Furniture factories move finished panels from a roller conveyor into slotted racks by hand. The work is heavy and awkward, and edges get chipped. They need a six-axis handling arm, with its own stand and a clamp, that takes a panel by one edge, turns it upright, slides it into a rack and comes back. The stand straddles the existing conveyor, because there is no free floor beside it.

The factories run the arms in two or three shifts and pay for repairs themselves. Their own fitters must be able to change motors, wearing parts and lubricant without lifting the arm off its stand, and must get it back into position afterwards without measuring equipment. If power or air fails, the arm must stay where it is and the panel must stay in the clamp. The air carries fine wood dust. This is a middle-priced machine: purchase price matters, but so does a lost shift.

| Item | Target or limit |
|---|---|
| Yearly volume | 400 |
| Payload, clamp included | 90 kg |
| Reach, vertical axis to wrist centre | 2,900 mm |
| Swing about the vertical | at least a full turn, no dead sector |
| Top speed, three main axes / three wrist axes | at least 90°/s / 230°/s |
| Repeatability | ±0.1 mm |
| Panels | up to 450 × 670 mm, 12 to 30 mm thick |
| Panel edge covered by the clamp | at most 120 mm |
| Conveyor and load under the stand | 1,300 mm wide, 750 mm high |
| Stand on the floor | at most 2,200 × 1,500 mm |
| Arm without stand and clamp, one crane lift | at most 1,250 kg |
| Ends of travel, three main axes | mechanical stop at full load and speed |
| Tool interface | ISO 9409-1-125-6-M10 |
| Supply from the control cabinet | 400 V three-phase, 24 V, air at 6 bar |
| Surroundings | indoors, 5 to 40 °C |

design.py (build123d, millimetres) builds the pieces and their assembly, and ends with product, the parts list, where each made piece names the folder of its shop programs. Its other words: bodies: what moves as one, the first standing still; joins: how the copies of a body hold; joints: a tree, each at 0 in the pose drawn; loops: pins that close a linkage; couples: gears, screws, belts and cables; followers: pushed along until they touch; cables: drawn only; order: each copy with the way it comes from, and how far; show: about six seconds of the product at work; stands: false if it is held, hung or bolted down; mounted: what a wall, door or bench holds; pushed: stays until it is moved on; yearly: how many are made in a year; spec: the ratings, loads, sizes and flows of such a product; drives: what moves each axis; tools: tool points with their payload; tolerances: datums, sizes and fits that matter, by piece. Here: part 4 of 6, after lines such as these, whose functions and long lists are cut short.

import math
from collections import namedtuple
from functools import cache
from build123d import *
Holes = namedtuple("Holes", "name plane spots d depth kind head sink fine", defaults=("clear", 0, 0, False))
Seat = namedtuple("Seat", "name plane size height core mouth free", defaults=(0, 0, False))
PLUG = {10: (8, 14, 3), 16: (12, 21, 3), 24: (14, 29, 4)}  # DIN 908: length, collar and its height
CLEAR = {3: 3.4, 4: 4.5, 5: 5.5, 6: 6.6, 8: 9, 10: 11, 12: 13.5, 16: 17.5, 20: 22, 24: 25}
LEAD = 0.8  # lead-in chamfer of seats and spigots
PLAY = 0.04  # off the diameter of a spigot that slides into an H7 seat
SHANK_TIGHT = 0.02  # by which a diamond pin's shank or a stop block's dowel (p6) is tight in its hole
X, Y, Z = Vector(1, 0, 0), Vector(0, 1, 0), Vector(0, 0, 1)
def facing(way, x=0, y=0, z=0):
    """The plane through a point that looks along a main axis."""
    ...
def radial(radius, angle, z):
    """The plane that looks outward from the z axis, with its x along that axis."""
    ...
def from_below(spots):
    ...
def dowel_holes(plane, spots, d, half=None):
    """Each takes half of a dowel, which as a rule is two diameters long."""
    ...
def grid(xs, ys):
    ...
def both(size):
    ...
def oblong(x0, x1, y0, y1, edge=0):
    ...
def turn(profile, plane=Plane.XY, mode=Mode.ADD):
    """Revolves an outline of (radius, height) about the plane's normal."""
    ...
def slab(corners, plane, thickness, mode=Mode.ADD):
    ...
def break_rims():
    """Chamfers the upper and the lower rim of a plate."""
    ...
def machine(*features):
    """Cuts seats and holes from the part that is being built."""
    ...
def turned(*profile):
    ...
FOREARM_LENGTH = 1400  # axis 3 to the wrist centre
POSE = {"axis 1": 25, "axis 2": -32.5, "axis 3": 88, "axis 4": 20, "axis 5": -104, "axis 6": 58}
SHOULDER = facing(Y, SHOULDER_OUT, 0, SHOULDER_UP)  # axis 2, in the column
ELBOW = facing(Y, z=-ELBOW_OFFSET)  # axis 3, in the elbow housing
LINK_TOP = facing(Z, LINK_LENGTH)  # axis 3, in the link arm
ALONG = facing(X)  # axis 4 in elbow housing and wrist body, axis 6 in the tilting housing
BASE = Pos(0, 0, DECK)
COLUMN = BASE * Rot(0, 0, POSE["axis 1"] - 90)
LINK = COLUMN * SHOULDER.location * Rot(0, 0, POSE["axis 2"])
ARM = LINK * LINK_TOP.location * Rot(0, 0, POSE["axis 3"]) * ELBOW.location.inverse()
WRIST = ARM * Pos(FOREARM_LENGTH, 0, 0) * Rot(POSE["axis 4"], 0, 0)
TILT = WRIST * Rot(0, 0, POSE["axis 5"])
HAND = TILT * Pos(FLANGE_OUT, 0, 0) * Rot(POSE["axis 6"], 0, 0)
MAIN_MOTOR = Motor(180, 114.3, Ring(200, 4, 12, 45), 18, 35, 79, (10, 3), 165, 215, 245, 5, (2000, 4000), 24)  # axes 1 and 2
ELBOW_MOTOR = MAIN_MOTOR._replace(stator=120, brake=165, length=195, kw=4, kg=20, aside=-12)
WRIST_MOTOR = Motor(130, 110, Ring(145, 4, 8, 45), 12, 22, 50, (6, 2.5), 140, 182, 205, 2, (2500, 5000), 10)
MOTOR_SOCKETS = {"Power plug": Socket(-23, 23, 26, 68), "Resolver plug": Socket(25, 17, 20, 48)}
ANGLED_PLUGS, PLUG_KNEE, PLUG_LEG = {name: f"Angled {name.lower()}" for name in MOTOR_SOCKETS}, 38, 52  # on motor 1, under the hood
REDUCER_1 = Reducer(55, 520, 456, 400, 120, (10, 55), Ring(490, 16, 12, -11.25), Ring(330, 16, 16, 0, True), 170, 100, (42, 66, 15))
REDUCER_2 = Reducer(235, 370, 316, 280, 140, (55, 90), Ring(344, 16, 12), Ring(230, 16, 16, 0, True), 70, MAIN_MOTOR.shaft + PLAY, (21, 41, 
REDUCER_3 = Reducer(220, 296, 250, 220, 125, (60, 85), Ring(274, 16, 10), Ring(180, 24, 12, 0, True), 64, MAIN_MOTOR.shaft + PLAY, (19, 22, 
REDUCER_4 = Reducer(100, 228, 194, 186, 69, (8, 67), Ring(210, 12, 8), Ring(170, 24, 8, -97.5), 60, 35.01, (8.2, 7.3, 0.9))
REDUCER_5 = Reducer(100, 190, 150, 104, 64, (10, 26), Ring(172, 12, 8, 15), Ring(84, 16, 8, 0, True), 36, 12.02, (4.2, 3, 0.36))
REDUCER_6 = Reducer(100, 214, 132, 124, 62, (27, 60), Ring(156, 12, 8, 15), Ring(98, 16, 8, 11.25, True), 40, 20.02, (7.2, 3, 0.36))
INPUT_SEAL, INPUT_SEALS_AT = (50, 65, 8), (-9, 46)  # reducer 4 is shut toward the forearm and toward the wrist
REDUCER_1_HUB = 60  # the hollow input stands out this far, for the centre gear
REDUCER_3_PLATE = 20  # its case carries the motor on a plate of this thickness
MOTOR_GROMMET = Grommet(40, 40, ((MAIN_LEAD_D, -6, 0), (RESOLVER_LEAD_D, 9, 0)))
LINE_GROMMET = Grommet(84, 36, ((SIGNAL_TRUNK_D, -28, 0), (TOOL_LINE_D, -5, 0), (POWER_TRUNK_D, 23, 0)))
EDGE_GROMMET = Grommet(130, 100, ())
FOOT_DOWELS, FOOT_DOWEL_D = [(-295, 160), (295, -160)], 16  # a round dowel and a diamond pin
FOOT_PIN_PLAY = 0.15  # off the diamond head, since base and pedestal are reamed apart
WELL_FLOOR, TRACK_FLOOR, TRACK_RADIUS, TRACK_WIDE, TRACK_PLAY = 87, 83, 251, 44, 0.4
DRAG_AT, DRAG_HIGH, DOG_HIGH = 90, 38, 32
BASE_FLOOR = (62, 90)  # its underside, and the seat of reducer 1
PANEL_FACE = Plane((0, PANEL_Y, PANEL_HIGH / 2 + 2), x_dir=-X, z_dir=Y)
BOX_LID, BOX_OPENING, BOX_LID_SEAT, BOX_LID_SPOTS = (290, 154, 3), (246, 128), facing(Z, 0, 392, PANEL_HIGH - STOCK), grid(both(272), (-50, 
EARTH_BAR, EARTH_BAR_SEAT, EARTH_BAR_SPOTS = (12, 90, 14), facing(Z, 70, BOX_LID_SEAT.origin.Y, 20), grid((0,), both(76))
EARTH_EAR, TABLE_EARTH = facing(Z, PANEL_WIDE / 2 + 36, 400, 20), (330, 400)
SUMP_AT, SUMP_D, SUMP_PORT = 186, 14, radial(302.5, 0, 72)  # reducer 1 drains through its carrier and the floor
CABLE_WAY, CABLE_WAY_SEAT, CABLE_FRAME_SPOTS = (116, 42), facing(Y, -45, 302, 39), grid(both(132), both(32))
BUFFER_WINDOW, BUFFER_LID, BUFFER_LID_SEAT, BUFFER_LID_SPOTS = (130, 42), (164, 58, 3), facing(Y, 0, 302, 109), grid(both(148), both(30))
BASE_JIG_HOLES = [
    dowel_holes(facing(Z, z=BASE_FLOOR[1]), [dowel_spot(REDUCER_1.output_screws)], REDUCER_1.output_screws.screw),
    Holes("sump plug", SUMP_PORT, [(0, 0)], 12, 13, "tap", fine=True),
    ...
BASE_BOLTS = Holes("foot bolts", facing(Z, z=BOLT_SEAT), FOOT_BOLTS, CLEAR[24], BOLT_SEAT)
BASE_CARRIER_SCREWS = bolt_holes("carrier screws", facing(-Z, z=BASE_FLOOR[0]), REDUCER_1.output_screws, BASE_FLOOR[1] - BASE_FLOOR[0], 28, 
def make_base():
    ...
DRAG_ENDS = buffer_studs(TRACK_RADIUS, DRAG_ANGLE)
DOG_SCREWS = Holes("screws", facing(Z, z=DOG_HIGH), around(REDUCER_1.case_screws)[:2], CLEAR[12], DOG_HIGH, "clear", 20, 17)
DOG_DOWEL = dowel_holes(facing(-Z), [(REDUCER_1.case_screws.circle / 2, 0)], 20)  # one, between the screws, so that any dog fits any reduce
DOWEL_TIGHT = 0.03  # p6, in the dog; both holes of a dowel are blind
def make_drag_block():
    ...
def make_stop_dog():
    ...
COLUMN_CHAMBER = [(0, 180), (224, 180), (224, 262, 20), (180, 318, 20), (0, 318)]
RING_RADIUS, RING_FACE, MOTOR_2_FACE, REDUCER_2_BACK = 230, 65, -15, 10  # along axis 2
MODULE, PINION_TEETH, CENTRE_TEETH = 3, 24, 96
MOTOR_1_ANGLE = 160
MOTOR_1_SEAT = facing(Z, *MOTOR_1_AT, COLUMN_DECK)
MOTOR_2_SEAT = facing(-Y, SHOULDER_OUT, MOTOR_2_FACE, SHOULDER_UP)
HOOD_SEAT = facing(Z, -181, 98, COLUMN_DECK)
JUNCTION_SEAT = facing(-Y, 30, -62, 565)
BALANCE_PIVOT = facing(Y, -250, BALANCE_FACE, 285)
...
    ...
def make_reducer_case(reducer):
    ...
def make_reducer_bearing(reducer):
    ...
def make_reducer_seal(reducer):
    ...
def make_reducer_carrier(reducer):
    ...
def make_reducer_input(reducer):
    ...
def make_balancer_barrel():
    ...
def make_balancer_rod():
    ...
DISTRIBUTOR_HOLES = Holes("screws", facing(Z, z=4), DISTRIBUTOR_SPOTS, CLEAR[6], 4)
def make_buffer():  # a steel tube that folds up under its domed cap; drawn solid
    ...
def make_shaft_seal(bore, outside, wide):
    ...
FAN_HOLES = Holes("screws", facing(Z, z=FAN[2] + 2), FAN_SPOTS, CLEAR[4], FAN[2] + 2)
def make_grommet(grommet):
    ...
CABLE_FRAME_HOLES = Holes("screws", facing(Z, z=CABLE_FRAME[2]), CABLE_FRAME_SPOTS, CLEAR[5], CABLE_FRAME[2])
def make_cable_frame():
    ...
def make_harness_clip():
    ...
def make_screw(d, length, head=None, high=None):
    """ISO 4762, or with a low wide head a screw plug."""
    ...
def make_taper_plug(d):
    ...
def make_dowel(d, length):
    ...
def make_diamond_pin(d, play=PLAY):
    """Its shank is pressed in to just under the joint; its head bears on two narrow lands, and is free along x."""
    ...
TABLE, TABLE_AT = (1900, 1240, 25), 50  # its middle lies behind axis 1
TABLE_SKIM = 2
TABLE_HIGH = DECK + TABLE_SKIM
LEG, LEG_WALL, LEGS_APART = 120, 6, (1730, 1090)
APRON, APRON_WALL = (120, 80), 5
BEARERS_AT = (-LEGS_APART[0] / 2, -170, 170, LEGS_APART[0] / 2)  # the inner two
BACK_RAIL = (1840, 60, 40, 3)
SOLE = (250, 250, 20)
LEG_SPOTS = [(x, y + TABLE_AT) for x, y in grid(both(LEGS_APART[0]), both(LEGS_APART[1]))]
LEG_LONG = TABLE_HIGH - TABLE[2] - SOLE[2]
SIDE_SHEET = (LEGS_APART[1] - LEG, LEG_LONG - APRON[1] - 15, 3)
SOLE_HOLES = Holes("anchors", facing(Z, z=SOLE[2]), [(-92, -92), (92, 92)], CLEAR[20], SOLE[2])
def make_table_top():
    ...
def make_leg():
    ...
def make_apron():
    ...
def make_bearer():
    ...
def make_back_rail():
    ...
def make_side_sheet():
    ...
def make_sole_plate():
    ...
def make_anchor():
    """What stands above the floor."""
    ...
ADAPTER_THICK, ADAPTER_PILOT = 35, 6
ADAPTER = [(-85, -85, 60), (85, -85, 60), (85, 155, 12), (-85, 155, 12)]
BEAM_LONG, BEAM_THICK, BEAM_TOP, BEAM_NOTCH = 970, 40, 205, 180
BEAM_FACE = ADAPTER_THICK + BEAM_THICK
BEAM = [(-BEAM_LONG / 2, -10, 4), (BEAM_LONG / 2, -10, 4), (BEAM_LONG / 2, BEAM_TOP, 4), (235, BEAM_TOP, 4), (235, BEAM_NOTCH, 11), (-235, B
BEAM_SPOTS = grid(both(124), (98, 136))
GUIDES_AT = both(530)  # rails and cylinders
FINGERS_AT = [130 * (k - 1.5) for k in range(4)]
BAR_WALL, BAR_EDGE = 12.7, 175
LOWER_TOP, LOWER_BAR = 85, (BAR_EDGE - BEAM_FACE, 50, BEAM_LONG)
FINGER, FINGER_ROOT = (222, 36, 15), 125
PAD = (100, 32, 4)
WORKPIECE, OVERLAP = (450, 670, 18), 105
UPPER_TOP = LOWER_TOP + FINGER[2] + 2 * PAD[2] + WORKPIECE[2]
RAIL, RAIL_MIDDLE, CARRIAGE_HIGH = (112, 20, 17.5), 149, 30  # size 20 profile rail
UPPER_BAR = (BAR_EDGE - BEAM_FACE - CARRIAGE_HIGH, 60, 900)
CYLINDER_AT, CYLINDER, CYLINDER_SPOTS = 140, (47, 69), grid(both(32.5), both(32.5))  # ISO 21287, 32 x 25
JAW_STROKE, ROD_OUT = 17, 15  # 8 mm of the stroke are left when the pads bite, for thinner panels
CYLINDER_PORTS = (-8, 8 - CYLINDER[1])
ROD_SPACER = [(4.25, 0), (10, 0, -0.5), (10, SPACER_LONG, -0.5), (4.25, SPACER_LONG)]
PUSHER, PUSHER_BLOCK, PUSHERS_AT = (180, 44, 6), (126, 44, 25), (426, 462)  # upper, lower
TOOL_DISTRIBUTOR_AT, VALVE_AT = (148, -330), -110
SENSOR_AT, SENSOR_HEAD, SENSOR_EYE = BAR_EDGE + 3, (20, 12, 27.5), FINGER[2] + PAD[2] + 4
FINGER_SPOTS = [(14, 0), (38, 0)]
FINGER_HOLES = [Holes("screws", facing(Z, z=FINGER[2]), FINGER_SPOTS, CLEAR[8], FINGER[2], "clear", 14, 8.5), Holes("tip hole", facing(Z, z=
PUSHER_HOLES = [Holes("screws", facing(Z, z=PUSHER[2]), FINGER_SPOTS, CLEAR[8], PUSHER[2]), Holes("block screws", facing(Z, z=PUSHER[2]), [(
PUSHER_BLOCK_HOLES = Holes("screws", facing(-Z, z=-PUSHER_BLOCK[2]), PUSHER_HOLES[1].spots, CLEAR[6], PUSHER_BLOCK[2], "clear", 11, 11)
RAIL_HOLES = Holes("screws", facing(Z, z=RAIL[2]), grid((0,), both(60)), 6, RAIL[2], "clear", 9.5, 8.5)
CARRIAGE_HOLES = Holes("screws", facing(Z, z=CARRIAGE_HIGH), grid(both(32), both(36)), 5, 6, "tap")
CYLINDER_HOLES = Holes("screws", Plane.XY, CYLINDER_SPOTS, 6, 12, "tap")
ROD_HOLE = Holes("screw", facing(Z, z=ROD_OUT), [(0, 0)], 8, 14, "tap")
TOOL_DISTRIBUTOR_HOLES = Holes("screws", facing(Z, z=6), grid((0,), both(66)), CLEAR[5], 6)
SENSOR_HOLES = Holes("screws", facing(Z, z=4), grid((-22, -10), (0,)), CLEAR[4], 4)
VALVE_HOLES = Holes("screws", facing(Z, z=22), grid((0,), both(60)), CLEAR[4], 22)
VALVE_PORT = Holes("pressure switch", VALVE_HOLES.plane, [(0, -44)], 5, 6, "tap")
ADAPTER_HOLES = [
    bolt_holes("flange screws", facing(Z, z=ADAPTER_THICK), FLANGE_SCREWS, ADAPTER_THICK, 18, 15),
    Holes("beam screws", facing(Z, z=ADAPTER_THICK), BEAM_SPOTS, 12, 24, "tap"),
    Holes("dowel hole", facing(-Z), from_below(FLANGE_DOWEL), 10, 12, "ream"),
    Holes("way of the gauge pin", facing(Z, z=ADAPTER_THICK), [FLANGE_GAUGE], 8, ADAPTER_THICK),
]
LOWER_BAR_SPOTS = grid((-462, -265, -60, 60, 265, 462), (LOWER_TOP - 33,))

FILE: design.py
BEAM_FEATURES = [
    Holes("adapter screws", facing(Z, z=BEAM_THICK), BEAM_SPOTS, CLEAR[12], BEAM_THICK, "clear", 20, 16),
    Holes("lower bar screws", facing(Z, z=BEAM_THICK), LOWER_BAR_SPOTS, 10, 20, "tap"),
    Holes("rail screws", facing(Z, z=BEAM_THICK), [(x, RAIL_MIDDLE + y) for x in GUIDES_AT for _, y in RAIL_HOLES.spots], 5, 13, "tap"),
    *[Seat("lightening pocket", facing(-Z, x, 85, BEAM_THICK - 8), (120, 140), BEAM_THICK - 8) for x in (-372, -162, 162, 372)],
]
BEAM_VALVE_HOLES = Holes("valve screws", facing(Y, VALVE_AT, BEAM_NOTCH, BEAM_THICK / 2), [(y, x) for x, y in VALVE_HOLES.spots], 4, 10, "tap")
BEAM_SPARE_HOLES = Holes("spare threads", facing(-Z), from_below(grid((462,), (114, 175))), 8, 16, "tap")
BEAM_LIFTING_HOLES = Holes("lifting threads", facing(Y, 0, BEAM_TOP, BEAM_THICK / 2), grid(both(710), (0,)), 10, 20, "tap")


def bar_threads(top, pusher):
    return Holes("finger screws", facing(Z, z=top), [(FINGER_ROOT + x, y) for y in (*FINGERS_AT, pusher) for x, _ in FINGER_SPOTS], 8, BAR_WALL, "tap through")


LOWER_BAR_HOLES = [
    Holes("beam screws", ALONG.offset(BEAM_FACE + BAR_WALL), LOWER_BAR_SPOTS, CLEAR[10], BAR_WALL),
    Holes("cylinder screws", facing(Z, CYLINDER_AT, 0, LOWER_TOP), [(x, y + at) for at in GUIDES_AT for x, y in CYLINDER_SPOTS], CLEAR[6], BAR_WALL),
    Holes("ways of the rods", facing(Z, CYLINDER_AT, 0, LOWER_TOP), grid((0,), GUIDES_AT), 22, BAR_WALL),
    Holes("sensor screws", facing(Z, SENSOR_AT, 0, LOWER_TOP), SENSOR_HOLES.spots, 4, BAR_WALL, "tap through"),
    bar_threads(LOWER_TOP, PUSHERS_AT[1]),
]
UPPER_BAR_HOLES = [
    Holes("carriage screws", ALONG.offset(BEAM_FACE + CARRIAGE_HIGH + BAR_WALL), [(x + at, RAIL_MIDDLE + y) for at in GUIDES_AT for x, y in CARRIAGE_HOLES.spots], CLEAR[5], BAR_WALL),
    Holes("rod screws", facing(Z, CYLINDER_AT, 0, UPPER_TOP), grid((0,), GUIDES_AT), CLEAR[8], BAR_WALL),
    Holes("distributor screws", facing(Z, *TOOL_DISTRIBUTOR_AT, UPPER_TOP), TOOL_DISTRIBUTOR_HOLES.spots, 5, BAR_WALL, "tap through"),
    bar_threads(UPPER_TOP, PUSHERS_AT[0]),
]


def make_adapter():
    with BuildPart() as adapter:
        slab(ADAPTER, Plane.XY, ADAPTER_THICK)
        turn([(0, -ADAPTER_PILOT), ((FLANGE_PILOT - PLAY) / 2, -ADAPTER_PILOT, -LEAD), ((FLANGE_PILOT - PLAY) / 2, 0), (0, 0)])
        machine(*ADAPTER_HOLES)
    return adapter.part


def make_beam():
    with BuildPart() as beam:
        slab(BEAM, Plane.XY, BEAM_THICK)
        break_rims()
        machine(*BEAM_FEATURES, BEAM_VALVE_HOLES, BEAM_SPARE_HOLES, BEAM_LIFTING_HOLES)
    return beam.part


def angle_bar(x, z, wide, high, length):
    """An aluminium angle along y with its corner at x, z; a negative height turns its leg down."""
    wall = math.copysign(BAR_WALL, high)
    slab([(x, z), (x + wide, z), (x + wide, z + wall), (x + BAR_WALL, z + wall), (x + BAR_WALL, z + high), (x, z + high)], facing(-Y, y=length / 2), length)


def make_lower_bar():
    wide, high, length = LOWER_BAR
    with BuildPart() as bar:
        angle_bar(BAR_EDGE - wide, LOWER_TOP, wide, -high, length)
        machine(*LOWER_BAR_HOLES)
    return bar.part


def make_upper_bar():
    wide, high, length = UPPER_BAR
    with BuildPart() as bar:
        angle_bar(BAR_EDGE - wide, UPPER_TOP - BAR_WALL, wide, high, length)
        machine(*UPPER_BAR_HOLES)
    return bar.part


def strip(length, wide, corner):
    return oblong(0, length, *both(wide), corner)


@cache
def make_finger():
    with BuildPart() as finger:
        slab(strip(*FINGER[:2], 6), Plane.XY, FINGER[2])
        chamfer(finger.edges().group_by(Axis.Z)[-1], LEAD)
        machine(*FINGER_HOLES)
    return finger.part


@cache
def make_finger_pad():
    with BuildPart() as pad:
        slab(strip(*PAD[:2], 5), Plane.XY, PAD[2])
    return pad.part


def make_pusher_plate():
    with BuildPart() as plate:
        slab(strip(*PUSHER[:2], 2), Plane.XY, PUSHER[2])
        machine(*PUSHER_HOLES)
    return plate.part


def make_pusher_block():
    length, wide, high = PUSHER_BLOCK
    with BuildPart() as block:
        slab(oblong(PUSHER[0] - length, PUSHER[0], *both(wide)), facing(Z, z=-high), high)
        machine(PUSHER_BLOCK_HOLES)
    return block.part


def make_rod_spacer():
    return turned(*ROD_SPACER)


def rail_section(play):
    side, waist = RAIL[1] / 2 + play, 7.3 + play
    half = [(side, -play), (side, 7), (waist, 9.7), (waist, 11.3), (side, 14), (side, RAIL[2] + play)]
    return half + [(-x, z) for x, z in half[::-1]]


def make_guide_rail():
    with BuildPart() as rail:
        slab(rail_section(0), facing(-Y, y=RAIL[0] / 2), RAIL[0])
        machine(RAIL_HOLES)
    return rail.part


def make_guide_carriage():
    with BuildPart() as carriage:
        slab(oblong(*both(44), *both(50.5)), facing(Z, z=4.6), CARRIAGE_HIGH - 4.6)
        slab(oblong(*both(43), *both(77.5)), facing(Z, z=4.6), CARRIAGE_HIGH - 5.5)
        slab(rail_section(0.05), facing(-Y, y=RAIL[0] / 2), RAIL[0], Mode.SUBTRACT)
        machine(CARRIAGE_HOLES)
    return carriage.part


def make_cylinder_body():
    side, length = CYLINDER
    with BuildPart() as body:
        slab(oblong(*both(side), *both(side), 6.5), facing(-Z), length)
        turn(oblong(0, 6.05, 10 - length, 0), mode=Mode.SUBTRACT)
        for z in CYLINDER_PORTS:
            turn(oblong(0, 6, 0, 12), facing(-Y, 0, -side / 2, z))  # G1/8 push-in throttles
        machine(CYLINDER_HOLES)
    return body.part


def make_cylinder_rod():
    with BuildPart() as rod:
        turn([(0, 19 - CYLINDER[1]), (6, 19 - CYLINDER[1]), (6, ROD_OUT, -0.5), (0, ROD_OUT)])
        machine(ROD_HOLE)
    return rod.part


def make_valve():
    with BuildPart() as valve:
        slab(oblong(*both(36), *both(110), 2), Plane.XY, VALVE_HOLES.depth)
        for y in both(150):
            slab(oblong(*both(32), y - 20, y + 20, 3), Plane.XY, 32)  # coils
        machine(VALVE_HOLES, VALVE_PORT)
    return valve.part


def make_pressure_switch():
    with BuildPart() as switch:
        with BuildSketch():
            RegularPolygon(7, 6, major_radius=False)
        extrude(amount=5)
        turn([(0, -5), (VALVE_PORT.d / 2, -5, -0.5), (VALVE_PORT.d / 2, 0), (6.5, 0), (6.5, 20, -1), (0, 20)])
    return switch.part


def make_tool_distributor():
    with BuildPart() as distributor:
        slab(oblong(*both(30), *both(80), 6), Plane.XY, TOOL_DISTRIBUTOR_HOLES.depth)
        slab(oblong(*both(52), *both(52), 16), Plane.XY, 46)
        fillet(distributor.edges().group_by(Axis.Z)[-1], 4)
        machine(TOOL_DISTRIBUTOR_HOLES)
    return distributor.part


def make_panel_sensor():
    length, wide, high = SENSOR_HEAD
    with BuildPart() as sensor:
        slab(oblong(-28, length, *both(wide), 2), Plane.XY, SENSOR_HOLES.depth)
        slab(strip(length, wide, 2), Plane.XY, high)
        turn(oblong(0, 3, 0, 1), facing(X, length, 0, SENSOR_EYE))  # lens
        machine(SENSOR_HOLES)
    return sensor.part


def make_workpiece():
    with BuildPart() as panel:
        slab(strip(*WORKPIECE[:2], 0), Plane.XY, WORKPIECE[2])
        turn(oblong(0, 8, 5, WORKPIECE[2]), facing(Z, 55, WORKPIECE[1] / 2 - 70), Mode.SUBTRACT)
    return panel.part


# ---------------------------------------------------------------- where each copy sits, body by body

FLIP = Rot(180, 0, 0)
PANEL = BASE * PANEL_FACE.location
BOARD = PANEL * facing(-Z, *BOARD_AT, -STANDOFF_LONG).location * Rot(0, 0, 180)
MOTOR_PLUG, DATA_PLUG = PANEL * Pos(*MOTOR_PLUG_AT, PANEL_THICK), PANEL * Pos(*DATA_PLUG_AT, PANEL_THICK)
REDUCER_1_SEAT = facing(-Z, z=BASE_FLOOR[1] + REDUCER_1.length)
GEAR = COLUMN * Pos(0, 0, REDUCER_1_SEAT.origin.Z + REDUCER_1_HUB) * Rot(0, 0, MOTOR_1_ANGLE + 180 / CENTRE_TEETH)
BOXES = {HOOD: COLUMN * HOOD_SEAT.location, MOTOR_COVER: COLUMN * MOTOR_2_SEAT.location, JUNCTION_BOX: COLUMN * JUNCTION_SEAT.location, TERMINAL_BOX: ARM * TERMINAL_SEAT.location}
PIVOT, CRANK = COLUMN * BALANCE_PIVOT.location, LINK * BALANCE_CRANK.location
BALANCER = Plane(PIVOT.position, CRANK.position - PIVOT.position, Plane(PIVOT).z_dir).location
SHOULDER_LID, ELBOW_LID = LINK * Pos(0, 0, SHOULDER_HUB_FACE), LINK * LINK_TOP.offset(ELBOW_HUB_FACE).location
VENT = ELBOW_LID * Pos(*VENT_AT, ELBOW_COVER_THICK)
FOREARM = ARM * ALONG.location * Rot(0, 0, FOREARM_CLOCK)
WRIST_LID, BELT_LID = WRIST * Pos(0, 0, DRUM_FACE), WRIST * Pos(0, 0, BELT_CASE[2])
TOOL = HAND * ALONG.location
FLANGE, BEAM_BACK = TOOL * Pos(0, 0, -TOOL_FLANGE_THICK), TOOL * Pos(0, 0, ADAPTER_THICK)
GUIDES = [TOOL * Pos(x, RAIL_MIDDLE, BEAM_FACE) for x in GUIDES_AT]
CYLINDERS = [HAND * Pos(CYLINDER_AT, y, LOWER_TOP - BAR_WALL) * Rot(0, 0, angle) for y, angle in zip(GUIDES_AT, (180, 0))]
VALVE, SENSOR = BEAM_BACK * BEAM_VALVE_HOLES.plane.location * Rot(0, 0, 90), HAND * Pos(SENSOR_AT, 0, LOWER_TOP)
TOOL_DISTRIBUTOR = HAND * Pos(*TOOL_DISTRIBUTOR_AT, UPPER_TOP)
FINGER_TIP = FINGER_ROOT + FINGER[0]

BEVEL_PHASE = -POSE["axis 5"] % (360 / PULLEY_TEETH)  # the last bevels roll this far, so that the belt's teeth lie in the pulley's
SHAFTS = {
    "outer shaft": WRIST * Plane((-FOREARM_LENGTH, 0, 0), -Z, X).location,
    "middle shaft": WRIST * Plane((-CROSS_SHAFTS[5], 0, 0), -Z, -X).location,
    "inner shaft": WRIST * Plane((-CROSS_SHAFTS[6], 0, 0), -Z, -X).location,
    "cross shaft 5": WRIST * facing(-Z, -CROSS_SHAFTS[5]).location,
    "cross shaft 6": WRIST * facing(-Z, -CROSS_SHAFTS[6]).location,
    "input shaft": WRIST * FLIP,
    "tilt sleeve": WRIST * FLIP * Rot(0, 0, -POSE["axis 5"] - BEVEL_PHASE),
    "pinion shaft": TILT * Plane((0, 0, 0), Z, X).location * Rot(0, 0, BEVEL_PHASE),
}
CORE = SHAFTS["outer shaft"]
WRIST_CARTRIDGES = [SHAFTS[name] for name in ("cross shaft 6", "middle shaft", "cross shaft 5")]
NOSE_RINGS = [WRIST * facing(side * X, x).location for side, x in zip((-1, 1), NOSE_SPACER_ENDS)]
CASES = {
    1: COLUMN * REDUCER_1_SEAT.location,
    2: COLUMN * SHOULDER.offset(REDUCER_2_BACK).location,
    3: ARM * ELBOW.offset(LINK_SEAT - REDUCER_3.length).location,
    4: FOREARM * Pos(0, 0, REDUCER_4_BACK),
    5: WRIST * facing(-Z, z=REDUCER_5_BACK).location,
    6: TILT * ALONG.offset(REDUCER_6_BACK).location,
}
CARRIER_5 = TILT * facing(-Z, z=REDUCER_5_BACK).location
MOTORS = {
    1: COLUMN * MOTOR_1_SEAT.location * FLIP,
    2: COLUMN * MOTOR_2_SEAT.location * FLIP * Rot(0, 0, -90),
    3: CASES[3] * Pos(0, 0, -REDUCER_3_PLATE) * Rot(0, 0, -90),
    **{axis: ARM * MOTOR_SEATS[axis].location * FLIP for axis in (4, 5)},
    6: ARM * MOTOR_SEATS[6].offset(MOTOR_SPACER).location * FLIP,
}
STOP_BLOCKS = [COLUMN * SHOULDER.offset(RING_FACE).location * Rot(0, 0, angle) for angle in STOPS_AT]
EARTH, BUS, BOX_TOP = PANEL * facing(-Z, *EARTH_AT).location, BASE * EARTH_BAR_SEAT.location, BASE * BOX_LID_SEAT.location
STRAP_ENDS = [BASE * EARTH_EAR.location, BASE * Pos(*TABLE_EARTH, TABLE_SKIM) * Rot(0, 0, 180)]
OVER_LUG = facing(Z, z=EARTH_LUG_THICK + EARTH_WASHER[2])
DOG, DRAG = CASES[1] * Pos(0, 0, REDUCER_1.flange[1]), BASE * Pos(0, 0, TRACK_FLOOR) * Rot(0, 0, DRAG_AT)
SLIDES = [ARM * SLIDE_SEATS[axis].location for axis in (4, 5)]
ENTRY = BASE * CABLE_WAY_SEAT.location
PROTECTOR = ARM * Plane((806, 425, 10), z_dir=(0.4, 1, -0.4)).location
ROTOR_1 = MOTORS[1] * Rot(0, 0, -MOTOR_1_ANGLE)
REDUCERS = {1: REDUCER_1, 2: REDUCER_2, 3: REDUCER_3, 4: REDUCER_4, 5: REDUCER_5, 6: REDUCER_6}
MOTOR_SIZES = {"Main": MAIN_MOTOR, "Elbow": ELBOW_MOTOR, "Wrist": WRIST_MOTOR}
SCREWS = {}  # name: thread and length, and a plug's head
DOWELS = {}  # name: diameter, and the piece that it is pressed into
# Where a pilot or a round dowel places the joint, further dowels are relieved toward it, and only clock
DIAMOND_PINS = [*[f"Axis {axis} dowel" for axis in range(1, 7)], "Axis 4 case dowel", "Axis 6 case dowel", "Forearm dowel", "Flange dowel", "Zero lug diamond pin", "Foot diamond pin"]


def on(frame, holes, lift=0):
    return [frame * holes.plane.location * Pos(x, y, lift - holes.sink) for x, y in holes.spots]


def screws(name, size, holes, *frames):
    SCREWS[name] = size
    return {name: [place for frame in frames for place in on(frame, holes)]}


def plug(name, d, *seats):
    SCREWS[name] = (d, *PLUG[d])
    return {name: list(seats)}


def dowels(name, host, holes, frame, half=None):
    DOWELS[name] = (holes.d, host)
    return {name: [place * Plane((0, 0, 0), spot if name in DIAMOND_PINS else X, Z).location for place, spot in zip(on(frame, holes, -(half or holes.d)), holes.spots)]}


def ports(frame, *features):
    return [place for holes in features for place in on(frame, holes)]


def wrist_belt(axis):
    """Its y points to the roller's side."""
    return wrist_pulley(f"cross shaft {axis}", axis)[0] * (FLIP if ROLLER_POSTS[axis].origin.Y > 0 else Rot())


def roller(axis):
    """Its x points to the post."""
    centre = wrist_belt(axis) * Pos(tight_run(axis)[1][0])
    post = WRIST * ROLLER_POSTS[axis].offset(WRIST_PULLEYS[axis] + BELT_CASE[1]).location
    return Plane(centre.position, post.position - centre.position, Plane(post).z_dir).location


def motor_plug(axis, name):
    return MOTORS[axis] * motor_socket(MAIN_MOTOR if axis < 3 else ELBOW_MOTOR if axis == 3 else WRIST_MOTOR, name).location


def motor_plugs(*axes):
    return {name: [motor_plug(axis, name) for axis in axes] for name in MOTOR_SOCKETS}

def fixed_motor(size, screw_length, *axes):
    frames, motor = [MOTORS[axis] for axis in axes], MOTOR_SIZES[size]
    return {**{f"{size} motor {part}": frames for part in ("stator", "brake", "resolver")}, **screws(f"{size} motor screw", (motor.screws.screw, screw_length), motor_holes(motor), *frames)}


def fixed_reducer(axis, screw_length, first=0):
    frame, reducer = CASES[axis], REDUCERS[axis]
    holes = case_holes(reducer)
    return {
        f"Reducer {axis} case": [frame],
        f"Reducer {axis} main bearing": [frame * Pos(0, 0, z) for z in main_bearings_at(reducer)],
        f"Reducer {axis} seal": [frame],
        **screws(f"Axis {axis} case screw", (reducer.case_screws.screw, screw_length), holes._replace(spots=holes.spots[first:]), frame),
    }


def balance_pin(frame):
    return {"Balance pin": [frame], "Balance washer": on(frame, BALANCE_PIN_PULLER), **screws("Balance pin screw", (16, 160), BALANCE_PIN_PULLER, frame * Pos(0, 0, BALANCE_WASHER[2]))}


def cartridge_rings(*frames):
    return [frame * Pos(0, 0, z) for frame in frames for z in CARTRIDGE_BEARINGS_AT]


def cartridge_seals(*shafts):
    return [SHAFTS[name] * CARTRIDGE_SEAL_SEAT.location for name in shafts]


def keyed_shaft(body, name, shaft):
    keys = {size.name: [SHAFTS[body] * radial(shaft.d / 2 - size.sunk, 0, z).location for other, z in shaft.keys if other is size] for size, _ in shaft.keys}
    return {name: [SHAFTS[body]], **keys}


def bevel_shaft(body, name, shaft, gear):
    return {**keyed_shaft(body, name, shaft), gear: [SHAFTS[body]], "Cartridge bearing inner ring": cartridge_rings(SHAFTS[body])}


def wrist_pulley(body, axis):
    return [SHAFTS[body] * Pos(0, 0, WRIST_PULLEYS[axis])]


def finger_row(top, pad, pusher):
    fingers, plate = [HAND * Pos(FINGER_ROOT, y, top) for y in FINGERS_AT], HAND * Pos(FINGER_ROOT, pusher, top)
    return {
        "Finger": fingers,
        "Finger pad": [finger * Pos(FINGER[0] - PAD[0] - 2, 0, pad) for finger in fingers],
        "Pusher plate": [plate],
        "Pusher block": [plate],
        **screws("Finger screw", (8, 18), FINGER_HOLES[0], *fingers),
        **screws("Pusher screw", (8, 18), PUSHER_HOLES[0], plate),
        **screws("Pusher block screw", (6, 20), PUSHER_BLOCK_HOLES, plate),
    }


UNDER_TABLE = TABLE_HIGH - TABLE[2] - APRON[1] / 2
BODIES = {
    "pedestal": {
        "Sole plate": [Pos(*spot) for spot in LEG_SPOTS],
        "Floor anchor": [place for spot in LEG_SPOTS for place in on(Pos(*spot), SOLE_HOLES, -SOLE[2])],
        "Leg": [Pos(*spot, SOLE[2] + LEG_LONG / 2) for spot in LEG_SPOTS],
        "Apron": [facing(X, 0, TABLE_AT + y, UNDER_TABLE).location for y in both(LEGS_APART[1])],
        "Bearer": [facing(Y, x, TABLE_AT, UNDER_TABLE).location for x in BEARERS_AT],
        "Side sheet": [facing(X, x - SIDE_SHEET[2] / 2, TABLE_AT, UNDER_TABLE - APRON[1] / 2).location for x in both(LEGS_APART[0])],
        "Table top": [Pos(0, TABLE_AT, TABLE_HIGH - TABLE[2])],
        "Back rail": [facing(X, 0, TABLE_AT + (TABLE[1] - BACK_RAIL[1]) / 2, TABLE_HIGH + BACK_RAIL[2] / 2).location],
        "Foot dowel": [BASE * Pos(*FOOT_DOWELS[0], -20)],
        **dowels("Foot diamond pin", "Table top", dowel_holes(Plane.XY, FOOT_DOWELS[1:], FOOT_DOWEL_D), BASE),
        "Base": [BASE],
        **screws("Foot bolt", (24, 50), BASE_BOLTS, BASE),
        "Guide tube": [BASE * Pos(0, 0, BASE_FLOOR[0] + 4)],
        "Reducer 1 carrier": [BASE * REDUCER_1_SEAT.location],
        **screws("Axis 1 output screw", (16, 50), BASE_CARRIER_SCREWS, BASE),
        **dowels("Axis 1 dowel", "Base", BASE_JIG_HOLES[0], BASE),
        "Sump plug": [BASE * SUMP_PORT.location],
        "Cable frame": [ENTRY],
        **screws("Cable frame screw", (5, 25), CABLE_FRAME_HOLES, ENTRY),
        "Buffer lid": [BASE * BUFFER_LID_SEAT.location],
        **screws("Buffer lid screw", (5, 12), BUFFER_LID_HOLES, BASE * BUFFER_LID_SEAT.location),
        "Connector panel": [PANEL],
        **screws("Panel screw", (6, 14), PANEL_SCREWS, PANEL),
        **screws("Earth screw", (8, 20), PANEL_THREADS[3], PANEL),
        "Earth lug": [EARTH, *STRAP_ENDS],
        "Earth washer": [lug * Pos(0, 0, EARTH_LUG_THICK) for lug in (EARTH, *STRAP_ENDS)],
        "Earth nut": [EARTH * OVER_LUG.location],
        **screws("Strap screw", (8, 16), Holes("eye", OVER_LUG, [(0, 0)], CLEAR[8], OVER_LUG.origin.Z), *STRAP_ENDS),
        "Earth bar": [BUS],
        **screws("Earth bar screw", (6, 25), EARTH_BAR_HOLES, BUS),
        "Box lid": [BOX_TOP],
        **screws("Box lid screw", (5, 12), BOX_LID_HOLES, BOX_TOP),
        "Motor connector": [MOTOR_PLUG],
        **screws("Motor connector screw", (4, 10), MOTOR_PLUG_HOLES, MOTOR_PLUG),
        "Data connector": [DATA_PLUG],
        **screws("Data connector screw", (3, 8), DATA_PLUG_HOLES, DATA_PLUG),
        "Standoff": on(BOARD, BOARD_HOLES, -BOARD_SIZE[2] - STANDOFF_LONG),
        "Resolver board": [BOARD],
        **screws("Board screw", (3, 6), BOARD_HOLES, BOARD),
    },
    "drag block": {"Drag block": [DRAG], "Buffer": ports(DRAG, *DRAG_ENDS)},
    "column": {
        "Column": [COLUMN],
        "Tube seal": [COLUMN * Pos(0, 0, COLUMN_CHAMBER[-1][1] + TUBE_SEAL[2]) * FLIP],  # its lip toward the grease
        **fixed_reducer(1, 65, first=len(DOG_SCREWS.spots)),
        "Stop dog": [DOG],
        **screws("Stop dog screw", (12, 80), DOG_SCREWS, DOG),
        **dowels("Stop dog dowel", "Stop dog", DOG_DOWEL, DOG),
        **fixed_reducer(2, 55),
        **fixed_motor("Main", 35, 1, 2),
        **{angled: [motor_plug(1, name)] for name, angled in ANGLED_PLUGS.items()},
        **motor_plugs(2),
        "Hood": [BOXES[HOOD]],
        "Motor cover": [BOXES[MOTOR_COVER]],
        "Junction box": [BOXES[JUNCTION_BOX]],
        **screws("Hood screw", (6, 20), housing_screws(HOOD), BOXES[HOOD]),
        **screws("Motor cover screw", (6, 20), housing_screws(MOTOR_COVER), BOXES[MOTOR_COVER]),
        **screws("Junction box screw", (6, 20), housing_screws(JUNCTION_BOX), BOXES[JUNCTION_BOX]),
        "Grommet": [COLUMN * MOTOR_1_EXIT.location, *on(BOXES[JUNCTION_BOX], JUNCTION_EXIT)],
        "Grille": [COLUMN * GRILLE_SEAT.location],
        **screws("Grille screw", (5, 10), GRILLE_HOLES, COLUMN * GRILLE_SEAT.location),
        "Zero lug": [COLUMN * ZERO_LUG_SEAT.location],
        **screws("Zero lug screw", (6, 20), ZERO_LUG_HOLES[0], COLUMN * ZERO_LUG_SEAT.location),
        **dowels("Zero lug dowel", "Column", ZERO_DOWELS._replace(spots=ZERO_LUG_DOWELS[:1]), COLUMN),
        **dowels("Zero lug diamond pin", "Column", ZERO_DOWELS._replace(spots=ZERO_LUG_DOWELS[1:]), COLUMN),
        "Ring plug": [COLUMN * port.location for port in RING_PORTS],
        **plug("Gear chamber plug", 16, COLUMN * DRAIN_SEAT.location, COLUMN * FILL_SEAT.location),
        "Stop block": STOP_BLOCKS,
        **screws("Stop block screw", (16, 40), STOP_BLOCK_HOLES[0], *STOP_BLOCKS),
        **dowels("Stop block dowel", "Column", STOP_DOWELS, COLUMN, STOP_DOWEL_LONG / 2),
        "Buffer": [on(block, end)[0] for block, end in zip(STOP_BLOCKS, STOP_ENDS)],
        "Line grommet": [COLUMN * HARNESS_EXIT.location],
        **balance_pin(PIVOT),
    },
    "centre gear": {"Centre gear": [GEAR], "Reducer 1 input": [GEAR * Pos(0, 0, -REDUCER_1_HUB) * FLIP], **screws("Centre gear screw", (8, 45), CENTRE_GEAR_HOLES, GEAR)},
    "rotor 1": {
        "Main motor rotor": [ROTOR_1],
        "Pinion": on(ROTOR_1, SHAFT_END_HOLE, -PINION_WIDE),
        "Pinion washer": on(ROTOR_1, SHAFT_END_HOLE),
        **screws("Pinion screw", (12, 25), SHAFT_END_HOLE, ROTOR_1 * Pos(0, 0, PINION_WASHER[2])),
    },
    "rotor 2": {"Main motor rotor": [MOTORS[2] * Rot(0, 0, 90)], "Reducer 2 input": [CASES[2]]},
    "link arm": {
        "Link arm": [LINK],
        "Reducer 2 carrier": [LINK * Pos(0, 0, REDUCER_2_BACK)],
        "Reducer 3 carrier": [LINK * LINK_TOP.offset(LINK_SEAT - REDUCER_3.length).location],
        **screws("Axis 2 output screw", (16, 50), LINK_SHOULDER_SCREWS, LINK),
        **screws("Axis 3 output screw", (12, 35), LINK_ELBOW_SCREWS, LINK),
        **dowels("Axis 2 dowel", "Link arm", LINK_JIG_HOLES[0], LINK),
        **dowels("Axis 3 dowel", "Link arm", LINK_JIG_HOLES[1], LINK),
        "Shoulder cover": [SHOULDER_LID],
        **screws("Shoulder cover screw", (5, 12), SHOULDER_COVER_HOLES, SHOULDER_LID),
        "Elbow cover": [ELBOW_LID],
        **screws("Elbow cover screw", (6, 18), ELBOW_COVER_HOLES[0], ELBOW_LID),
        "Vent stub": [VENT],
        **screws("Vent stub screw", (8, 25), VENT_STUB_HOLES[0], VENT * Pos(0, 0, -ELBOW_COVER_THICK)),
        "Vent cap": [VENT * VENT_TOP.location],
        "Cap sleeve": [VENT * VENT_TOP.location],
        **screws("Vent cap screw", (10, 30), VENT_CAP_SCREW, VENT * VENT_TOP.location),
        **balance_pin(CRANK),
        "Harness clip": [LINK * LINK_CLIP_SEAT.location],
        "Edge grommet": [LINK * LINK_INLET.location],
        "Line grommet": [LINK * LINK_OUTLET.location],
    },
    "balancer barrel": {"Balancer barrel": [BALANCER]},
    "balancer rod": {"Balancer rod": [BALANCER * Pos((CRANK.position - PIVOT.position).length, 0, 0)]},
    "arm": {
        "Elbow housing": [ARM],
        **fixed_reducer(3, 45),
        **fixed_motor("Elbow", 35, 3),
        "Barrel lid": [ARM * BARREL_LID.location],
        **screws("Barrel lid screw", (5, 12), BARREL_LID_HOLES, ARM * BARREL_LID.location),
        "Wing cover": [ARM * WING_SEAT.location],
        **screws("Wing cover screw", (5, 12), WING_COVER_HOLES, ARM * WING_SEAT.location),
        "Stop pin": [ARM * STOP_PIN_SEAT.location],
        "Stop sleeve": [ARM * STOP_PIN_SEAT.location],
        "Splitter": [ARM * ELBOW_INLET.location],
        "Lead grommet": [ARM * LEAD_OUTLET.location],
        "Plug grommet": [ARM * PLUG_INLET.location],
        "Fan": [ARM * FAN_SEAT.location],
        **screws("Fan screw", (4, 35), FAN_HOLES, ARM * FAN_SEAT.location),
        **fixed_motor("Wrist", 50, 4, 5, 6),
        "Motor spacer": [ARM * MOTOR_SEATS[6].location],
        "Wrist motor screw": on(MOTORS[6], motor_holes(WRIST_MOTOR)),
        "Slide plate": SLIDES,
        **screws("Slide motor screw", (8, 20), motor_holes(WRIST_MOTOR), MOTORS[4], MOTORS[5]),
        **screws("Slide screw", (6, 20), Holes("slots", facing(Z, z=SLIDE_PLATE[2]), SLIDE_SPOTS, CLEAR[6], SLIDE_PLATE[2]), *SLIDES),
        **motor_plugs(3, 4, 5, 6),
        "Wrist motor resolver": [MOTORS[4], MOTORS[6]],
        "Yellow resolver": [MOTORS[5]],
        "Red terminal cover": [MOTORS[4] * Rot(0, 0, 90), MOTORS[6]],
        "Black terminal cover": [MOTORS[5]],
        "Distributor": [BOXES[TERMINAL_BOX]],
        **screws("Distributor screw", (6, 14), DISTRIBUTOR_HOLES, BOXES[TERMINAL_BOX]),
        "Terminal box": [BOXES[TERMINAL_BOX]],
        **screws("Terminal box screw", (6, 20), housing_screws(TERMINAL_BOX), BOXES[TERMINAL_BOX]),
        **{f"Arm belt {axis}": [ARM * Plane((x, 0, 0), -Y, X).location] for axis, x in ARM_PULLEYS.items()},
        "Forearm": [FOREARM],
        **screws("Forearm screw", (10, 70), BEARING_CARRIER_HOLES._replace(plane=facing(-Z, z=CARRIER_FLANGE)), FOREARM),
        **dowels("Forearm dowel", "Elbow housing", SEAM_DOWEL_HOLES, ARM),
        **screws("Blanking screw", (12, 20), LIFTING_THREAD, ARM),
        "Bearing carrier": [FOREARM],
        "Bore circlip": [FOREARM * Pos(0, 0, CARRIER_BEARING_AT - BORE_CIRCLIP.thick)],
        "Carrier bearing outer ring": [FOREARM * Pos(0, 0, CARRIER_BEARING_AT)],
        "Steady bearing outer ring": [FOREARM * Pos(0, 0, STEADY_BEARING_AT)],
        **plug("Small port plug", PORTS[0][1], FOREARM * PORTS[0][0].location),
        **plug("Large port plug", PORTS[1][1], FOREARM * PORTS[1][0].location),
        "Window cover": [FOREARM * WINDOW_SEAT.location],
        **screws("Window screw", (5, 12), WINDOW_COVER_HOLES, FOREARM * WINDOW_SEAT.location),
        "Hose clip": [FOREARM * CLIP_SEAT.location],
        "Line protector": [PROTECTOR],
        **fixed_reducer(4, 60),
        "Reducer 4 input seal": [CASES[4] * Pos(0, 0, INPUT_SEALS_AT[0])],
        **dowels("Axis 4 case dowel", "Forearm", CASE_4_DOWEL, FOREARM),
        "Taper plug": ports(CASES[3], *case_ports(REDUCER_3)) + ports(CASES[4], *case_ports(REDUCER_4)),
    },
    "rotor 3": {"Elbow motor rotor": [MOTORS[3] * Rot(0, 0, 90)], "Reducer 3 input": [CASES[3]]},
    **{f"rotor {axis}": {"Wrist motor rotor": [MOTORS[axis]], "Motor pulley": [MOTORS[axis] * Pos(0, 0, WRIST_MOTOR.reach - PULLEY_WIDE / 2)]} for axis in (4, 5)},
    "outer shaft": {
        **keyed_shaft("outer shaft", "Outer shaft", OUTER_SHAFT),
        "Outer shaft pulley": [CORE * Pos(0, 0, ARM_PULLEYS[4])],
        "Shaft circlip": [CORE * Pos(0, 0, z) for low, high in OUTER_SHAFT_RINGS for z in (high, low - SHAFT_CIRCLIP.thick)],
        "Steady bearing inner ring": [CORE * Pos(0, 0, STEADY_BEARING_AT)],
        "Carrier bearing inner ring": [CORE * Pos(0, 0, CARRIER_BEARING_AT)],
        "Large needle bearing": [CORE * Pos(0, 0, z) for z in LARGE_NEEDLES_AT],
        "Reducer 4 input": [CORE * Pos(0, 0, REDUCER_4_BACK)],
    },

    "wrist": {
        "Wrist body": [WRIST],
        "Reducer 4 carrier": [WRIST * ALONG.offset(REDUCER_4_BACK - FOREARM_LENGTH).location],
        **screws("Axis 4 output screw", (8, 35), WRIST_SCREWS, WRIST),
        "Reducer 4 input seal": [WRIST * ALONG.offset(REDUCER_4_BACK - FOREARM_LENGTH + INPUT_SEALS_AT[1] + INPUT_SEAL[2]).location * FLIP],
        **dowels("Axis 4 dowel", "Wrist body", WRIST_DOWEL, WRIST),
        **dowels("Belt cover dowel", "Wrist body", BELT_COVER_DOWELS, WRIST),
        "Taper plug": ports(WRIST, *WRIST_PORTS),
        "Tilt buffer": [WRIST * seat.plane.location for seat in TILT_BUFFER_SEATS],
        "Nose bearing outer ring": NOSE_RINGS,
        "Nose spacer": [WRIST * facing(X, NOSE_SPACER_ENDS[0]).location],
        "Nose cap": [WRIST * facing(X, NOSE_TIP - 2).location],
        "Cartridge seal": cartridge_seals("cross shaft 6", "cross shaft 5"),
        "Middle shaft seal": cartridge_seals("middle shaft"),
        "Cartridge": WRIST_CARTRIDGES,
        "Cartridge bearing outer ring": cartridge_rings(*WRIST_CARTRIDGES),
        **screws("Cartridge screw", (4, 14), cartridge_holes(CARTRIDGE_SEAT), *WRIST_CARTRIDGES),
        "Support bearing outer ring": [WRIST * Pos(0, 0, BELT_CASE[1])],
        **{f"Wrist belt {axis}": [wrist_belt(axis)] for axis in (5, 6)},
        "Belt cover": [BELT_LID],
        "Cover bearing outer ring": [BELT_LID * FLIP],
        **screws("Belt cover screw", (5, 20), BELT_COVER_FEATURES[2], BELT_LID * Pos(0, 0, -BELT_COVER_THICK) * FLIP),
        "Roller lid": [BELT_LID * ROLLER_LID_SEAT.location],
        **screws("Roller lid screw", (4, 12), ROLLER_LID_HOLES, BELT_LID * ROLLER_LID_SEAT.location),
        **fixed_reducer(5, 30),
        "Round cover": [WRIST_LID],
        "O-ring": [WRIST_LID * Pos(0, 0, O_RING[2])],
        **screws("Round cover screw", (5, 16), ROUND_COVER_HOLES[0], WRIST_LID),
        **plug("Grease plug", 10, WRIST_LID * Pos(0, 0, COVER_CROWN)),
        "Roller spacer": [WRIST * ROLLER_POSTS[6].location],
        "Long roller spacer": [WRIST * ROLLER_POSTS[5].location],
        "Roller hub": [roller(6), roller(5)],
        **screws("Roller screw", (8, 35), ROLLER_SCREW, roller(6)),
        **screws("Long roller screw", (8, 60), ROLLER_SCREW, roller(5)),
        "Hose clip": [on(BELT_LID, BELT_COVER_FEATURES[-1], -BELT_COVER_THICK)[0] * FLIP * Rot(0, 0, 55)],
    },
    **{f"roller {axis}": {"Roller": [roller(axis)]} for axis in (6, 5)},
    "middle shaft": {
        **bevel_shaft("middle shaft", "Middle shaft", MIDDLE_SHAFT, "Left bevel gear"),
        "Middle shaft pulley": [CORE * Pos(0, 0, ARM_PULLEYS[5]) * FLIP],
        "Small needle bearing": [SHAFTS["middle shaft"] * Pos(0, 0, z) for z in SMALL_NEEDLES_AT],
        "Inner shaft seal": [SHAFTS["middle shaft"] * facing(-Z, z=MIDDLE_SHAFT.start + INNER_SEAL[2] + 1).location],
    },
    "inner shaft": {
        **keyed_shaft("inner shaft", "Inner shaft", INNER_SHAFT),
        "Inner bevel gear": [SHAFTS["inner shaft"]],
        "Coupling": [CORE],
        "Coupling hub": [CORE],
        "Mesh shim": [WRIST * facing(-X, NOSE_BOSS).location],
        "Nose bearing inner ring": NOSE_RINGS,
        "Thrust sleeve": [WRIST * facing(X, NOSE_SPACER_ENDS[0]).location],
        "Nose washer": on(SHAFTS["inner shaft"], SHAFT_SEATS[INNER_SHAFT]),
        **screws("Nose screw", (5, 10), SHAFT_SEATS[INNER_SHAFT], SHAFTS["inner shaft"] * Pos(0, 0, -NOSE_WASHER[2])),
        "Wrist motor rotor": [CORE * Pos(0, 0, MOTOR_SEATS[6].origin.X - MOTOR_SPACER)],
    },
    "cross shaft 5": {**bevel_shaft("cross shaft 5", "Cross shaft", CROSS_SHAFT, "Bevel gear"), "Pulley": wrist_pulley("cross shaft 5", 5)},
    "cross shaft 6": {**bevel_shaft("cross shaft 6", "Short cross shaft", SHORT_CROSS_SHAFT, "Bevel gear"), "Pulley": wrist_pulley("cross shaft 6", 6)},
    "input shaft": {
        **keyed_shaft("input shaft", "Input shaft", INPUT_SHAFT),
        "Input pulley": wrist_pulley("input shaft", 5),
        "Cover bearing inner ring": [BELT_LID * FLIP],
        "Reducer 5 input": [CASES[5]],
        "Input circlip": [CASES[5] * Pos(0, 0, INPUT_CIRCLIP_AT)],
    },
    "tilt": {
        "Tilting housing": [TILT],
        "Reducer 5 carrier": [CARRIER_5],
        **screws("Axis 5 output screw", (8, 40), output_holes(REDUCER_5), CARRIER_5),
        **dowels("Axis 5 dowel", "Tilting housing", TILT_DOWEL, TILT),
        **dowels("Axis 6 case dowel", "Tilting housing", CASE_6_DOWEL, TILT),
        "Tilt seal": [TILT * TILT_SEAL_SEAT.plane.location],
        "Taper plug": ports(TILT, *TILT_PORTS) + ports(CASES[6], *case_ports(REDUCER_6)),
        "Trunnion": [TILT * FLIP],
        **screws("Trunnion screw", (4, 30), cartridge_holes(TILT_SEAT), TILT * FLIP),
        "Support bearing inner ring": [TILT * Pos(0, 0, BELT_CASE[1])],
        "Cartridge": [TILT * ALONG.location],
        **screws("Cartridge screw", (4, 14), cartridge_holes(CARTRIDGE_SEAT), TILT * ALONG.location),
        "Cartridge bearing outer ring": cartridge_rings(TILT * ALONG.location, TILT * FLIP),
        "Cartridge seal": cartridge_seals("pinion shaft", "tilt sleeve"),
        **fixed_reducer(6, 35),
    },
    "tilt sleeve": {**bevel_shaft("tilt sleeve", "Bevel sleeve", BEVEL_SLEEVE, "Left bevel gear"), "Sleeve seal": [SHAFTS["tilt sleeve"] * facing(-Z, z=BEVEL_SLEEVE.start + SLEEVE_SEAL[2]).location], "Pulley": wrist_pulley("tilt sleeve", 6)},
    "pinion shaft": {**bevel_shaft("pinion shaft", "Pinion shaft", PINION_SHAFT, "Bevel gear"), "Reducer 6 input": [SHAFTS["pinion shaft"] * Pos(0, 0, REDUCER_6_BACK)]},
    "hand": {
        "Reducer 6 carrier": [FLANGE * Pos(0, 0, -REDUCER_6.length)],
        "Tool flange": [FLANGE],
        **screws("Axis 6 output screw", (8, 20), TOOL_FLANGE_HOLES[0], FLANGE),
        **dowels("Axis 6 dowel", "Tool flange", TOOL_FLANGE_DOWEL, FLANGE),
        **dowels("Flange dowel", "Tool flange", dowel_holes(Plane.XY, FLANGE_DOWEL, 10), TOOL),
        "Adapter": [TOOL],
        **screws("Tool screw", (10, 35), ADAPTER_HOLES[0], TOOL),
        "Beam": [BEAM_BACK],
        **screws("Beam screw", (12, 45), BEAM_FEATURES[0], BEAM_BACK),
        **screws("Beam blanking screw", (8, 12), BEAM_SPARE_HOLES, BEAM_BACK),
        "Lower bar": [HAND],
        **screws("Lower bar screw", (10, 30), LOWER_BAR_HOLES[0], HAND),
        "Guide rail": GUIDES,
        **screws("Rail screw", (5, 20), RAIL_HOLES, *GUIDES),
        "Cylinder body": CYLINDERS,
        **screws("Cylinder screw", (6, 22), LOWER_BAR_HOLES[1], HAND),
        "Valve": [VALVE],
        **screws("Valve screw", (4, 30), VALVE_HOLES, VALVE),
        "Pressure switch": on(VALVE, VALVE_PORT),
        "Panel sensor": [SENSOR],
        **screws("Sensor screw", (4, 14), SENSOR_HOLES, SENSOR),
        **finger_row(LOWER_TOP, FINGER[2], PUSHERS_AT[1]),
        "Workpiece": [HAND * Pos(FINGER_TIP - OVERLAP, 0, LOWER_TOP + FINGER[2] + PAD[2])],
    },
    "jaw": {
        "Upper bar": [HAND],
        "Guide carriage": GUIDES,
        **screws("Carriage screw", (5, 18), UPPER_BAR_HOLES[0], HAND),
        "Cylinder rod": CYLINDERS,
        "Rod spacer": [cylinder * Pos(0, 0, ROD_OUT) for cylinder in CYLINDERS],
        **screws("Rod screw", (8, 50), UPPER_BAR_HOLES[1], HAND),
        "Tool distributor": [TOOL_DISTRIBUTOR],
        **screws("Tool distributor screw", (5, 16), TOOL_DISTRIBUTOR_HOLES, TOOL_DISTRIBUTOR),
        **finger_row(UPPER_TOP, -PAD[2], PUSHERS_AT[0]),
    },
}


def places(name):
    return [place for pieces in BODIES.values() for place in pieces.get(name, [])]


def screw(name):
    return make_screw(*SCREWS[name])


def dowel(name):
    d = DOWELS[name][0]
    return make_diamond_pin(d) if name in DIAMOND_PINS else make_dowel(d, 2 * d)


if __name__ == "__main__":
    assembly = Compound(children=[
        *[place * make_sole_plate() for place in places("Sole plate")],  # Sole plate
        *[place * make_anchor() for place in places("Floor anchor")],  # Floor anchor
        *[place * make_leg() for place in places("Leg")],  # Leg
        *[place * make_apron() for place in places("Apron")],  # Apron
        *[place * make_bearer() for place in places("Bearer")],  # Bearer
        *[place * make_side_sheet() for place in places("Side sheet")],  # Side sheet
        *[place * make_table_top() for place in places("Table top")],  # Table top
        *[place * make_back_rail() for place in places("Back rail")],  # Back rail
        *[place * make_dowel(FOOT_DOWEL_D, 40) for place in places("Foot dowel")],  # Foot dowel
        *[place * make_diamond_pin(FOOT_DOWEL_D, FOOT_PIN_PLAY) for place in places("Foot diamond pin")],  # Foot diamond pin
        *[place * make_base() for place in places("Base")],  # Base
        *[place * screw("Foot bolt") for place in places("Foot bolt")],  # Foot bolt
        *[place * make_guide_tube() for place in places("Guide tube")],  # Guide tube
        *[place * make_reducer_carrier(REDUCER_1) for place in places("Reducer 1 carrier")],  # Reducer 1 carrier
        *[place * screw("Axis 1 output screw") for place in places("Axis 1 output screw")],  # Axis 1 output screw
        *[place * dowel("Axis 1 dowel") for place in places("Axis 1 dowel")],  # Axis 1 dowel
        *[place * make_taper_plug(12) for place in places("Sump plug")],  # Sump plug
        *[place * make_cable_frame() for place in places("Cable frame")],  # Cable frame
        *[place * screw("Cable frame screw") for place in places("Cable frame screw")],  # Cable frame screw
        *[place * make_buffer_lid() for place in places("Buffer lid")],  # Buffer lid
        *[place * screw("Buffer lid screw") for place in places("Buffer lid screw")],  # Buffer lid screw
        *[place * make_connector_panel() for place in places("Connector panel")],  # Connector panel
        *[place * screw("Panel screw") for place in places("Panel screw")],  # Panel screw
        *[place * screw("Earth screw") for place in places("Earth screw")],  # Earth screw
        *[place * make_earth_lug() for place in places("Earth lug")],  # Earth lug
        *[place * make_earth_nut() for place in places("Earth nut")],  # Earth nut
        *[place * make_sleeve(*EARTH_WASHER) for place in places("Earth washer")],  # Earth washer
        *[place * screw("Strap screw") for place in places("Strap screw")],  # Strap screw
        *[place * make_earth_bar() for place in places("Earth bar")],  # Earth bar
        *[place * screw("Earth bar screw") for place in places("Earth bar screw")],  # Earth bar screw
        *[place * make_box_lid() for place in places("Box lid")],  # Box lid
        *[place * screw("Box lid screw") for place in places("Box lid screw")],  # Box lid screw
        *[place * make_motor_connector() for place in places("Motor connector")],  # Motor connector
        *[place * screw("Motor connector screw") for place in places("Motor connector screw")],  # Motor connector screw
        *[place * make_data_connector() for place in places("Data connector")],  # Data connector
        *[place * screw("Data connector screw") for place in places("Data connector screw")],  # Data connector screw
        *[place * make_standoff() for place in places("Standoff")],  # Standoff
        *[place * make_resolver_board() for place in places("Resolver board")],  # Resolver board
        *[place * screw("Board screw") for place in places("Board screw")],  # Board screw
        *[place * make_drag_block() for place in places("Drag block")],  # Drag block
        *[place * make_column() for place in places("Column")],  # Column
        *[place * make_shaft_seal(*TUBE_SEAL) for place in places("Tube seal")],  # Tube seal
        *[place * make_reducer_case(REDUCER_1) for place in places("Reducer 1 case")],  # Reducer 1 case
        *[place * make_reducer_bearing(REDUCER_1) for place in places("Reducer 1 main bearing")],  # Reducer 1 main bearing
        *[place * make_reducer_seal(REDUCER_1) for place in places("Reducer 1 seal")],  # Reducer 1 seal
        *[place * screw("Axis 1 case screw") for place in places("Axis 1 case screw")],  # Axis 1 case screw
        *[place * make_stop_dog() for place in places("Stop dog")],  # Stop dog
        *[place * screw("Stop dog screw") for place in places("Stop dog screw")],  # Stop dog screw
        *[place * make_dowel(DOG_DOWEL.d + DOWEL_TIGHT, 2 * DOG_DOWEL.d) for place in places("Stop dog dowel")],  # Stop dog dowel
        *[place * make_reducer_case(REDUCER_2) for place in places("Reducer 2 case")],  # Reducer 2 case
        *[place * make_reducer_bearing(REDUCER_2) for place in places("Reducer 2 main bearing")],  # Reducer 2 main bearing
        *[place * make_reducer_seal(REDUCER_2) for place in places("Reducer 2 seal")],  # Reducer 2 seal
        *[place * screw("Axis 2 case screw") for place in places("Axis 2 case screw")],  # Axis 2 case screw
        *[place * make_motor_stator(MAIN_MOTOR) for place in places("Main motor stator")],  # Main motor stator
        *[place * make_motor_brake(MAIN_MOTOR) for place in places("Main motor brake")],  # Main motor brake
        *[place * make_motor_resolver(MAIN_MOTOR) for place in places("Main motor resolver")],  # Main motor resolver
        *[place * screw("Main motor screw") for place in places("Main motor screw")],  # Main motor screw
        *[place * make_motor_plug("Power plug") for place in places("Power plug")],  # Power plug
        *[place * make_motor_plug("Resolver plug") for place in places("Resolver plug")],  # Resolver plug
        *[place * make_motor_plug("Power plug", angled=True) for place in places("Angled power plug")],  # Angled power plug
        *[place * make_motor_plug("Resolver plug", angled=True) for place in places("Angled resolver plug")],  # Angled resolver plug
        *[place * make_hood() for place in places("Hood")],  # Hood
        *[place * make_motor_cover() for place in places("Motor cover")],  # Motor cover
        *[place * make_junction_box() for place in places("Junction box")],  # Junction box
        *[place * screw("Hood screw") for place in places("Hood screw")],  # Hood screw
        *[place * screw("Motor cover screw") for place in places("Motor cover screw")],  # Motor cover screw
        *[place * screw("Junction box screw") for place in places("Junction box screw")],  # Junction box screw
        *[place * make_grommet(MOTOR_GROMMET) for place in places("Grommet")],  # Grommet
        *[place * make_grille() for place in places("Grille")],  # Grille
        *[place * screw("Grille screw") for place in places("Grille screw")],  # Grille screw
        *[place * make_zero_lug() for place in places("Zero lug")],  # Zero lug
        *[place * screw("Zero lug screw") for place in places("Zero lug screw")],  # Zero lug screw
        *[place * dowel("Zero lug dowel") for place in places("Zero lug dowel")],  # Zero lug dowel
        *[place * dowel("Zero lug diamond pin") for place in places("Zero lug diamond pin")],  # Zero lug diamond pin
        *[place * screw("Gear chamber plug") for place in places("Gear chamber plug")],  # Gear chamber plug
        *[place * make_taper_plug(30) for place in places("Ring plug")],  # Ring plug
        *[place * make_stop_block() for place in places("Stop block")],  # Stop block
        *[place * screw("Stop block screw") for place in places("Stop block screw")],  # Stop block screw
        *[place * make_dowel(STOP_DOWELS.d + SHANK_TIGHT, STOP_DOWEL_LONG) for place in places("Stop block dowel")],  # Stop block dowel
        *[place * make_buffer() for place in places("Buffer")],  # Buffer
        *[place * make_grommet(LINE_GROMMET) for place in places("Line grommet")],  # Line grommet
        *[place * make_balance_pin() for place in places("Balance pin")],  # Balance pin
        *[place * make_sleeve(*BALANCE_WASHER) for place in places("Balance washer")],  # Balance washer
        *[place * screw("Balance pin screw") for place in places("Balance pin screw")],  # Balance pin screw
        *[place * make_centre_gear() for place in places("Centre gear")],  # Centre gear
        *[place * make_reducer_input(REDUCER_1) for place in places("Reducer 1 input")],  # Reducer 1 input
        *[place * screw("Centre gear screw") for place in places("Centre gear screw")],  # Centre gear screw
        *[place * make_motor_rotor(MAIN_MOTOR) for place in places("Main motor rotor")],  # Main motor rotor
        *[place * make_pinion() for place in places("Pinion")],  # Pinion
        *[place * make_sleeve(*PINION_WASHER) for place in places("Pinion washer")],  # Pinion washer
        *[place * screw("Pinion screw") for place in places("Pinion screw")],  # Pinion screw
        *[place * make_reducer_input(REDUCER_2) for place in places("Reducer 2 input")],  # Reducer 2 input
        *[place * make_link_arm() for place in places("Link arm")],  # Link arm
        *[place * make_reducer_carrier(REDUCER_2) for place in places("Reducer 2 carrier")],  # Reducer 2 carrier
        *[place * make_reducer_carrier(REDUCER_3) for place in places("Reducer 3 carrier")],  # Reducer 3 carrier
        *[place * screw("Axis 2 output screw") for place in places("Axis 2 output screw")],  # Axis 2 output screw
        *[place * dowel("Axis 2 dowel") for place in places("Axis 2 dowel")],  # Axis 2 dowel
        *[place * screw("Axis 3 output screw") for place in places("Axis 3 output screw")],  # Axis 3 output screw
        *[place * dowel("Axis 3 dowel") for place in places("Axis 3 dowel")],  # Axis 3 dowel
        *[place * make_shoulder_cover() for place in places("Shoulder cover")],  # Shoulder cover
        *[place * screw("Shoulder cover screw") for place in places("Shoulder cover screw")],  # Shoulder cover screw
        *[place * make_elbow_cover() for place in places("Elbow cover")],  # Elbow cover
        *[place * screw("Elbow cover screw") for place in places("Elbow cover screw")],  # Elbow cover screw
        *[place * make_vent_stub() for place in places("Vent stub")],  # Vent stub
        *[place * screw("Vent stub screw") for place in places("Vent stub screw")],  # Vent stub screw
        *[place * make_vent_cap() for place in places("Vent cap")],  # Vent cap
        *[place * make_cap_sleeve() for place in places("Cap sleeve")],  # Cap sleeve
        *[place * screw("Vent cap screw") for place in places("Vent cap screw")],  # Vent cap screw
        *[place * make_harness_clip() for place in places("Harness clip")],  # Harness clip
        *[place * make_grommet(EDGE_GROMMET) for place in places("Edge grommet")],  # Edge grommet
        *[place * make_balancer_barrel() for place in places("Balancer barrel")],  # Balancer barrel
        *[place * make_balancer_rod() for place in places("Balancer rod")],  # Balancer rod
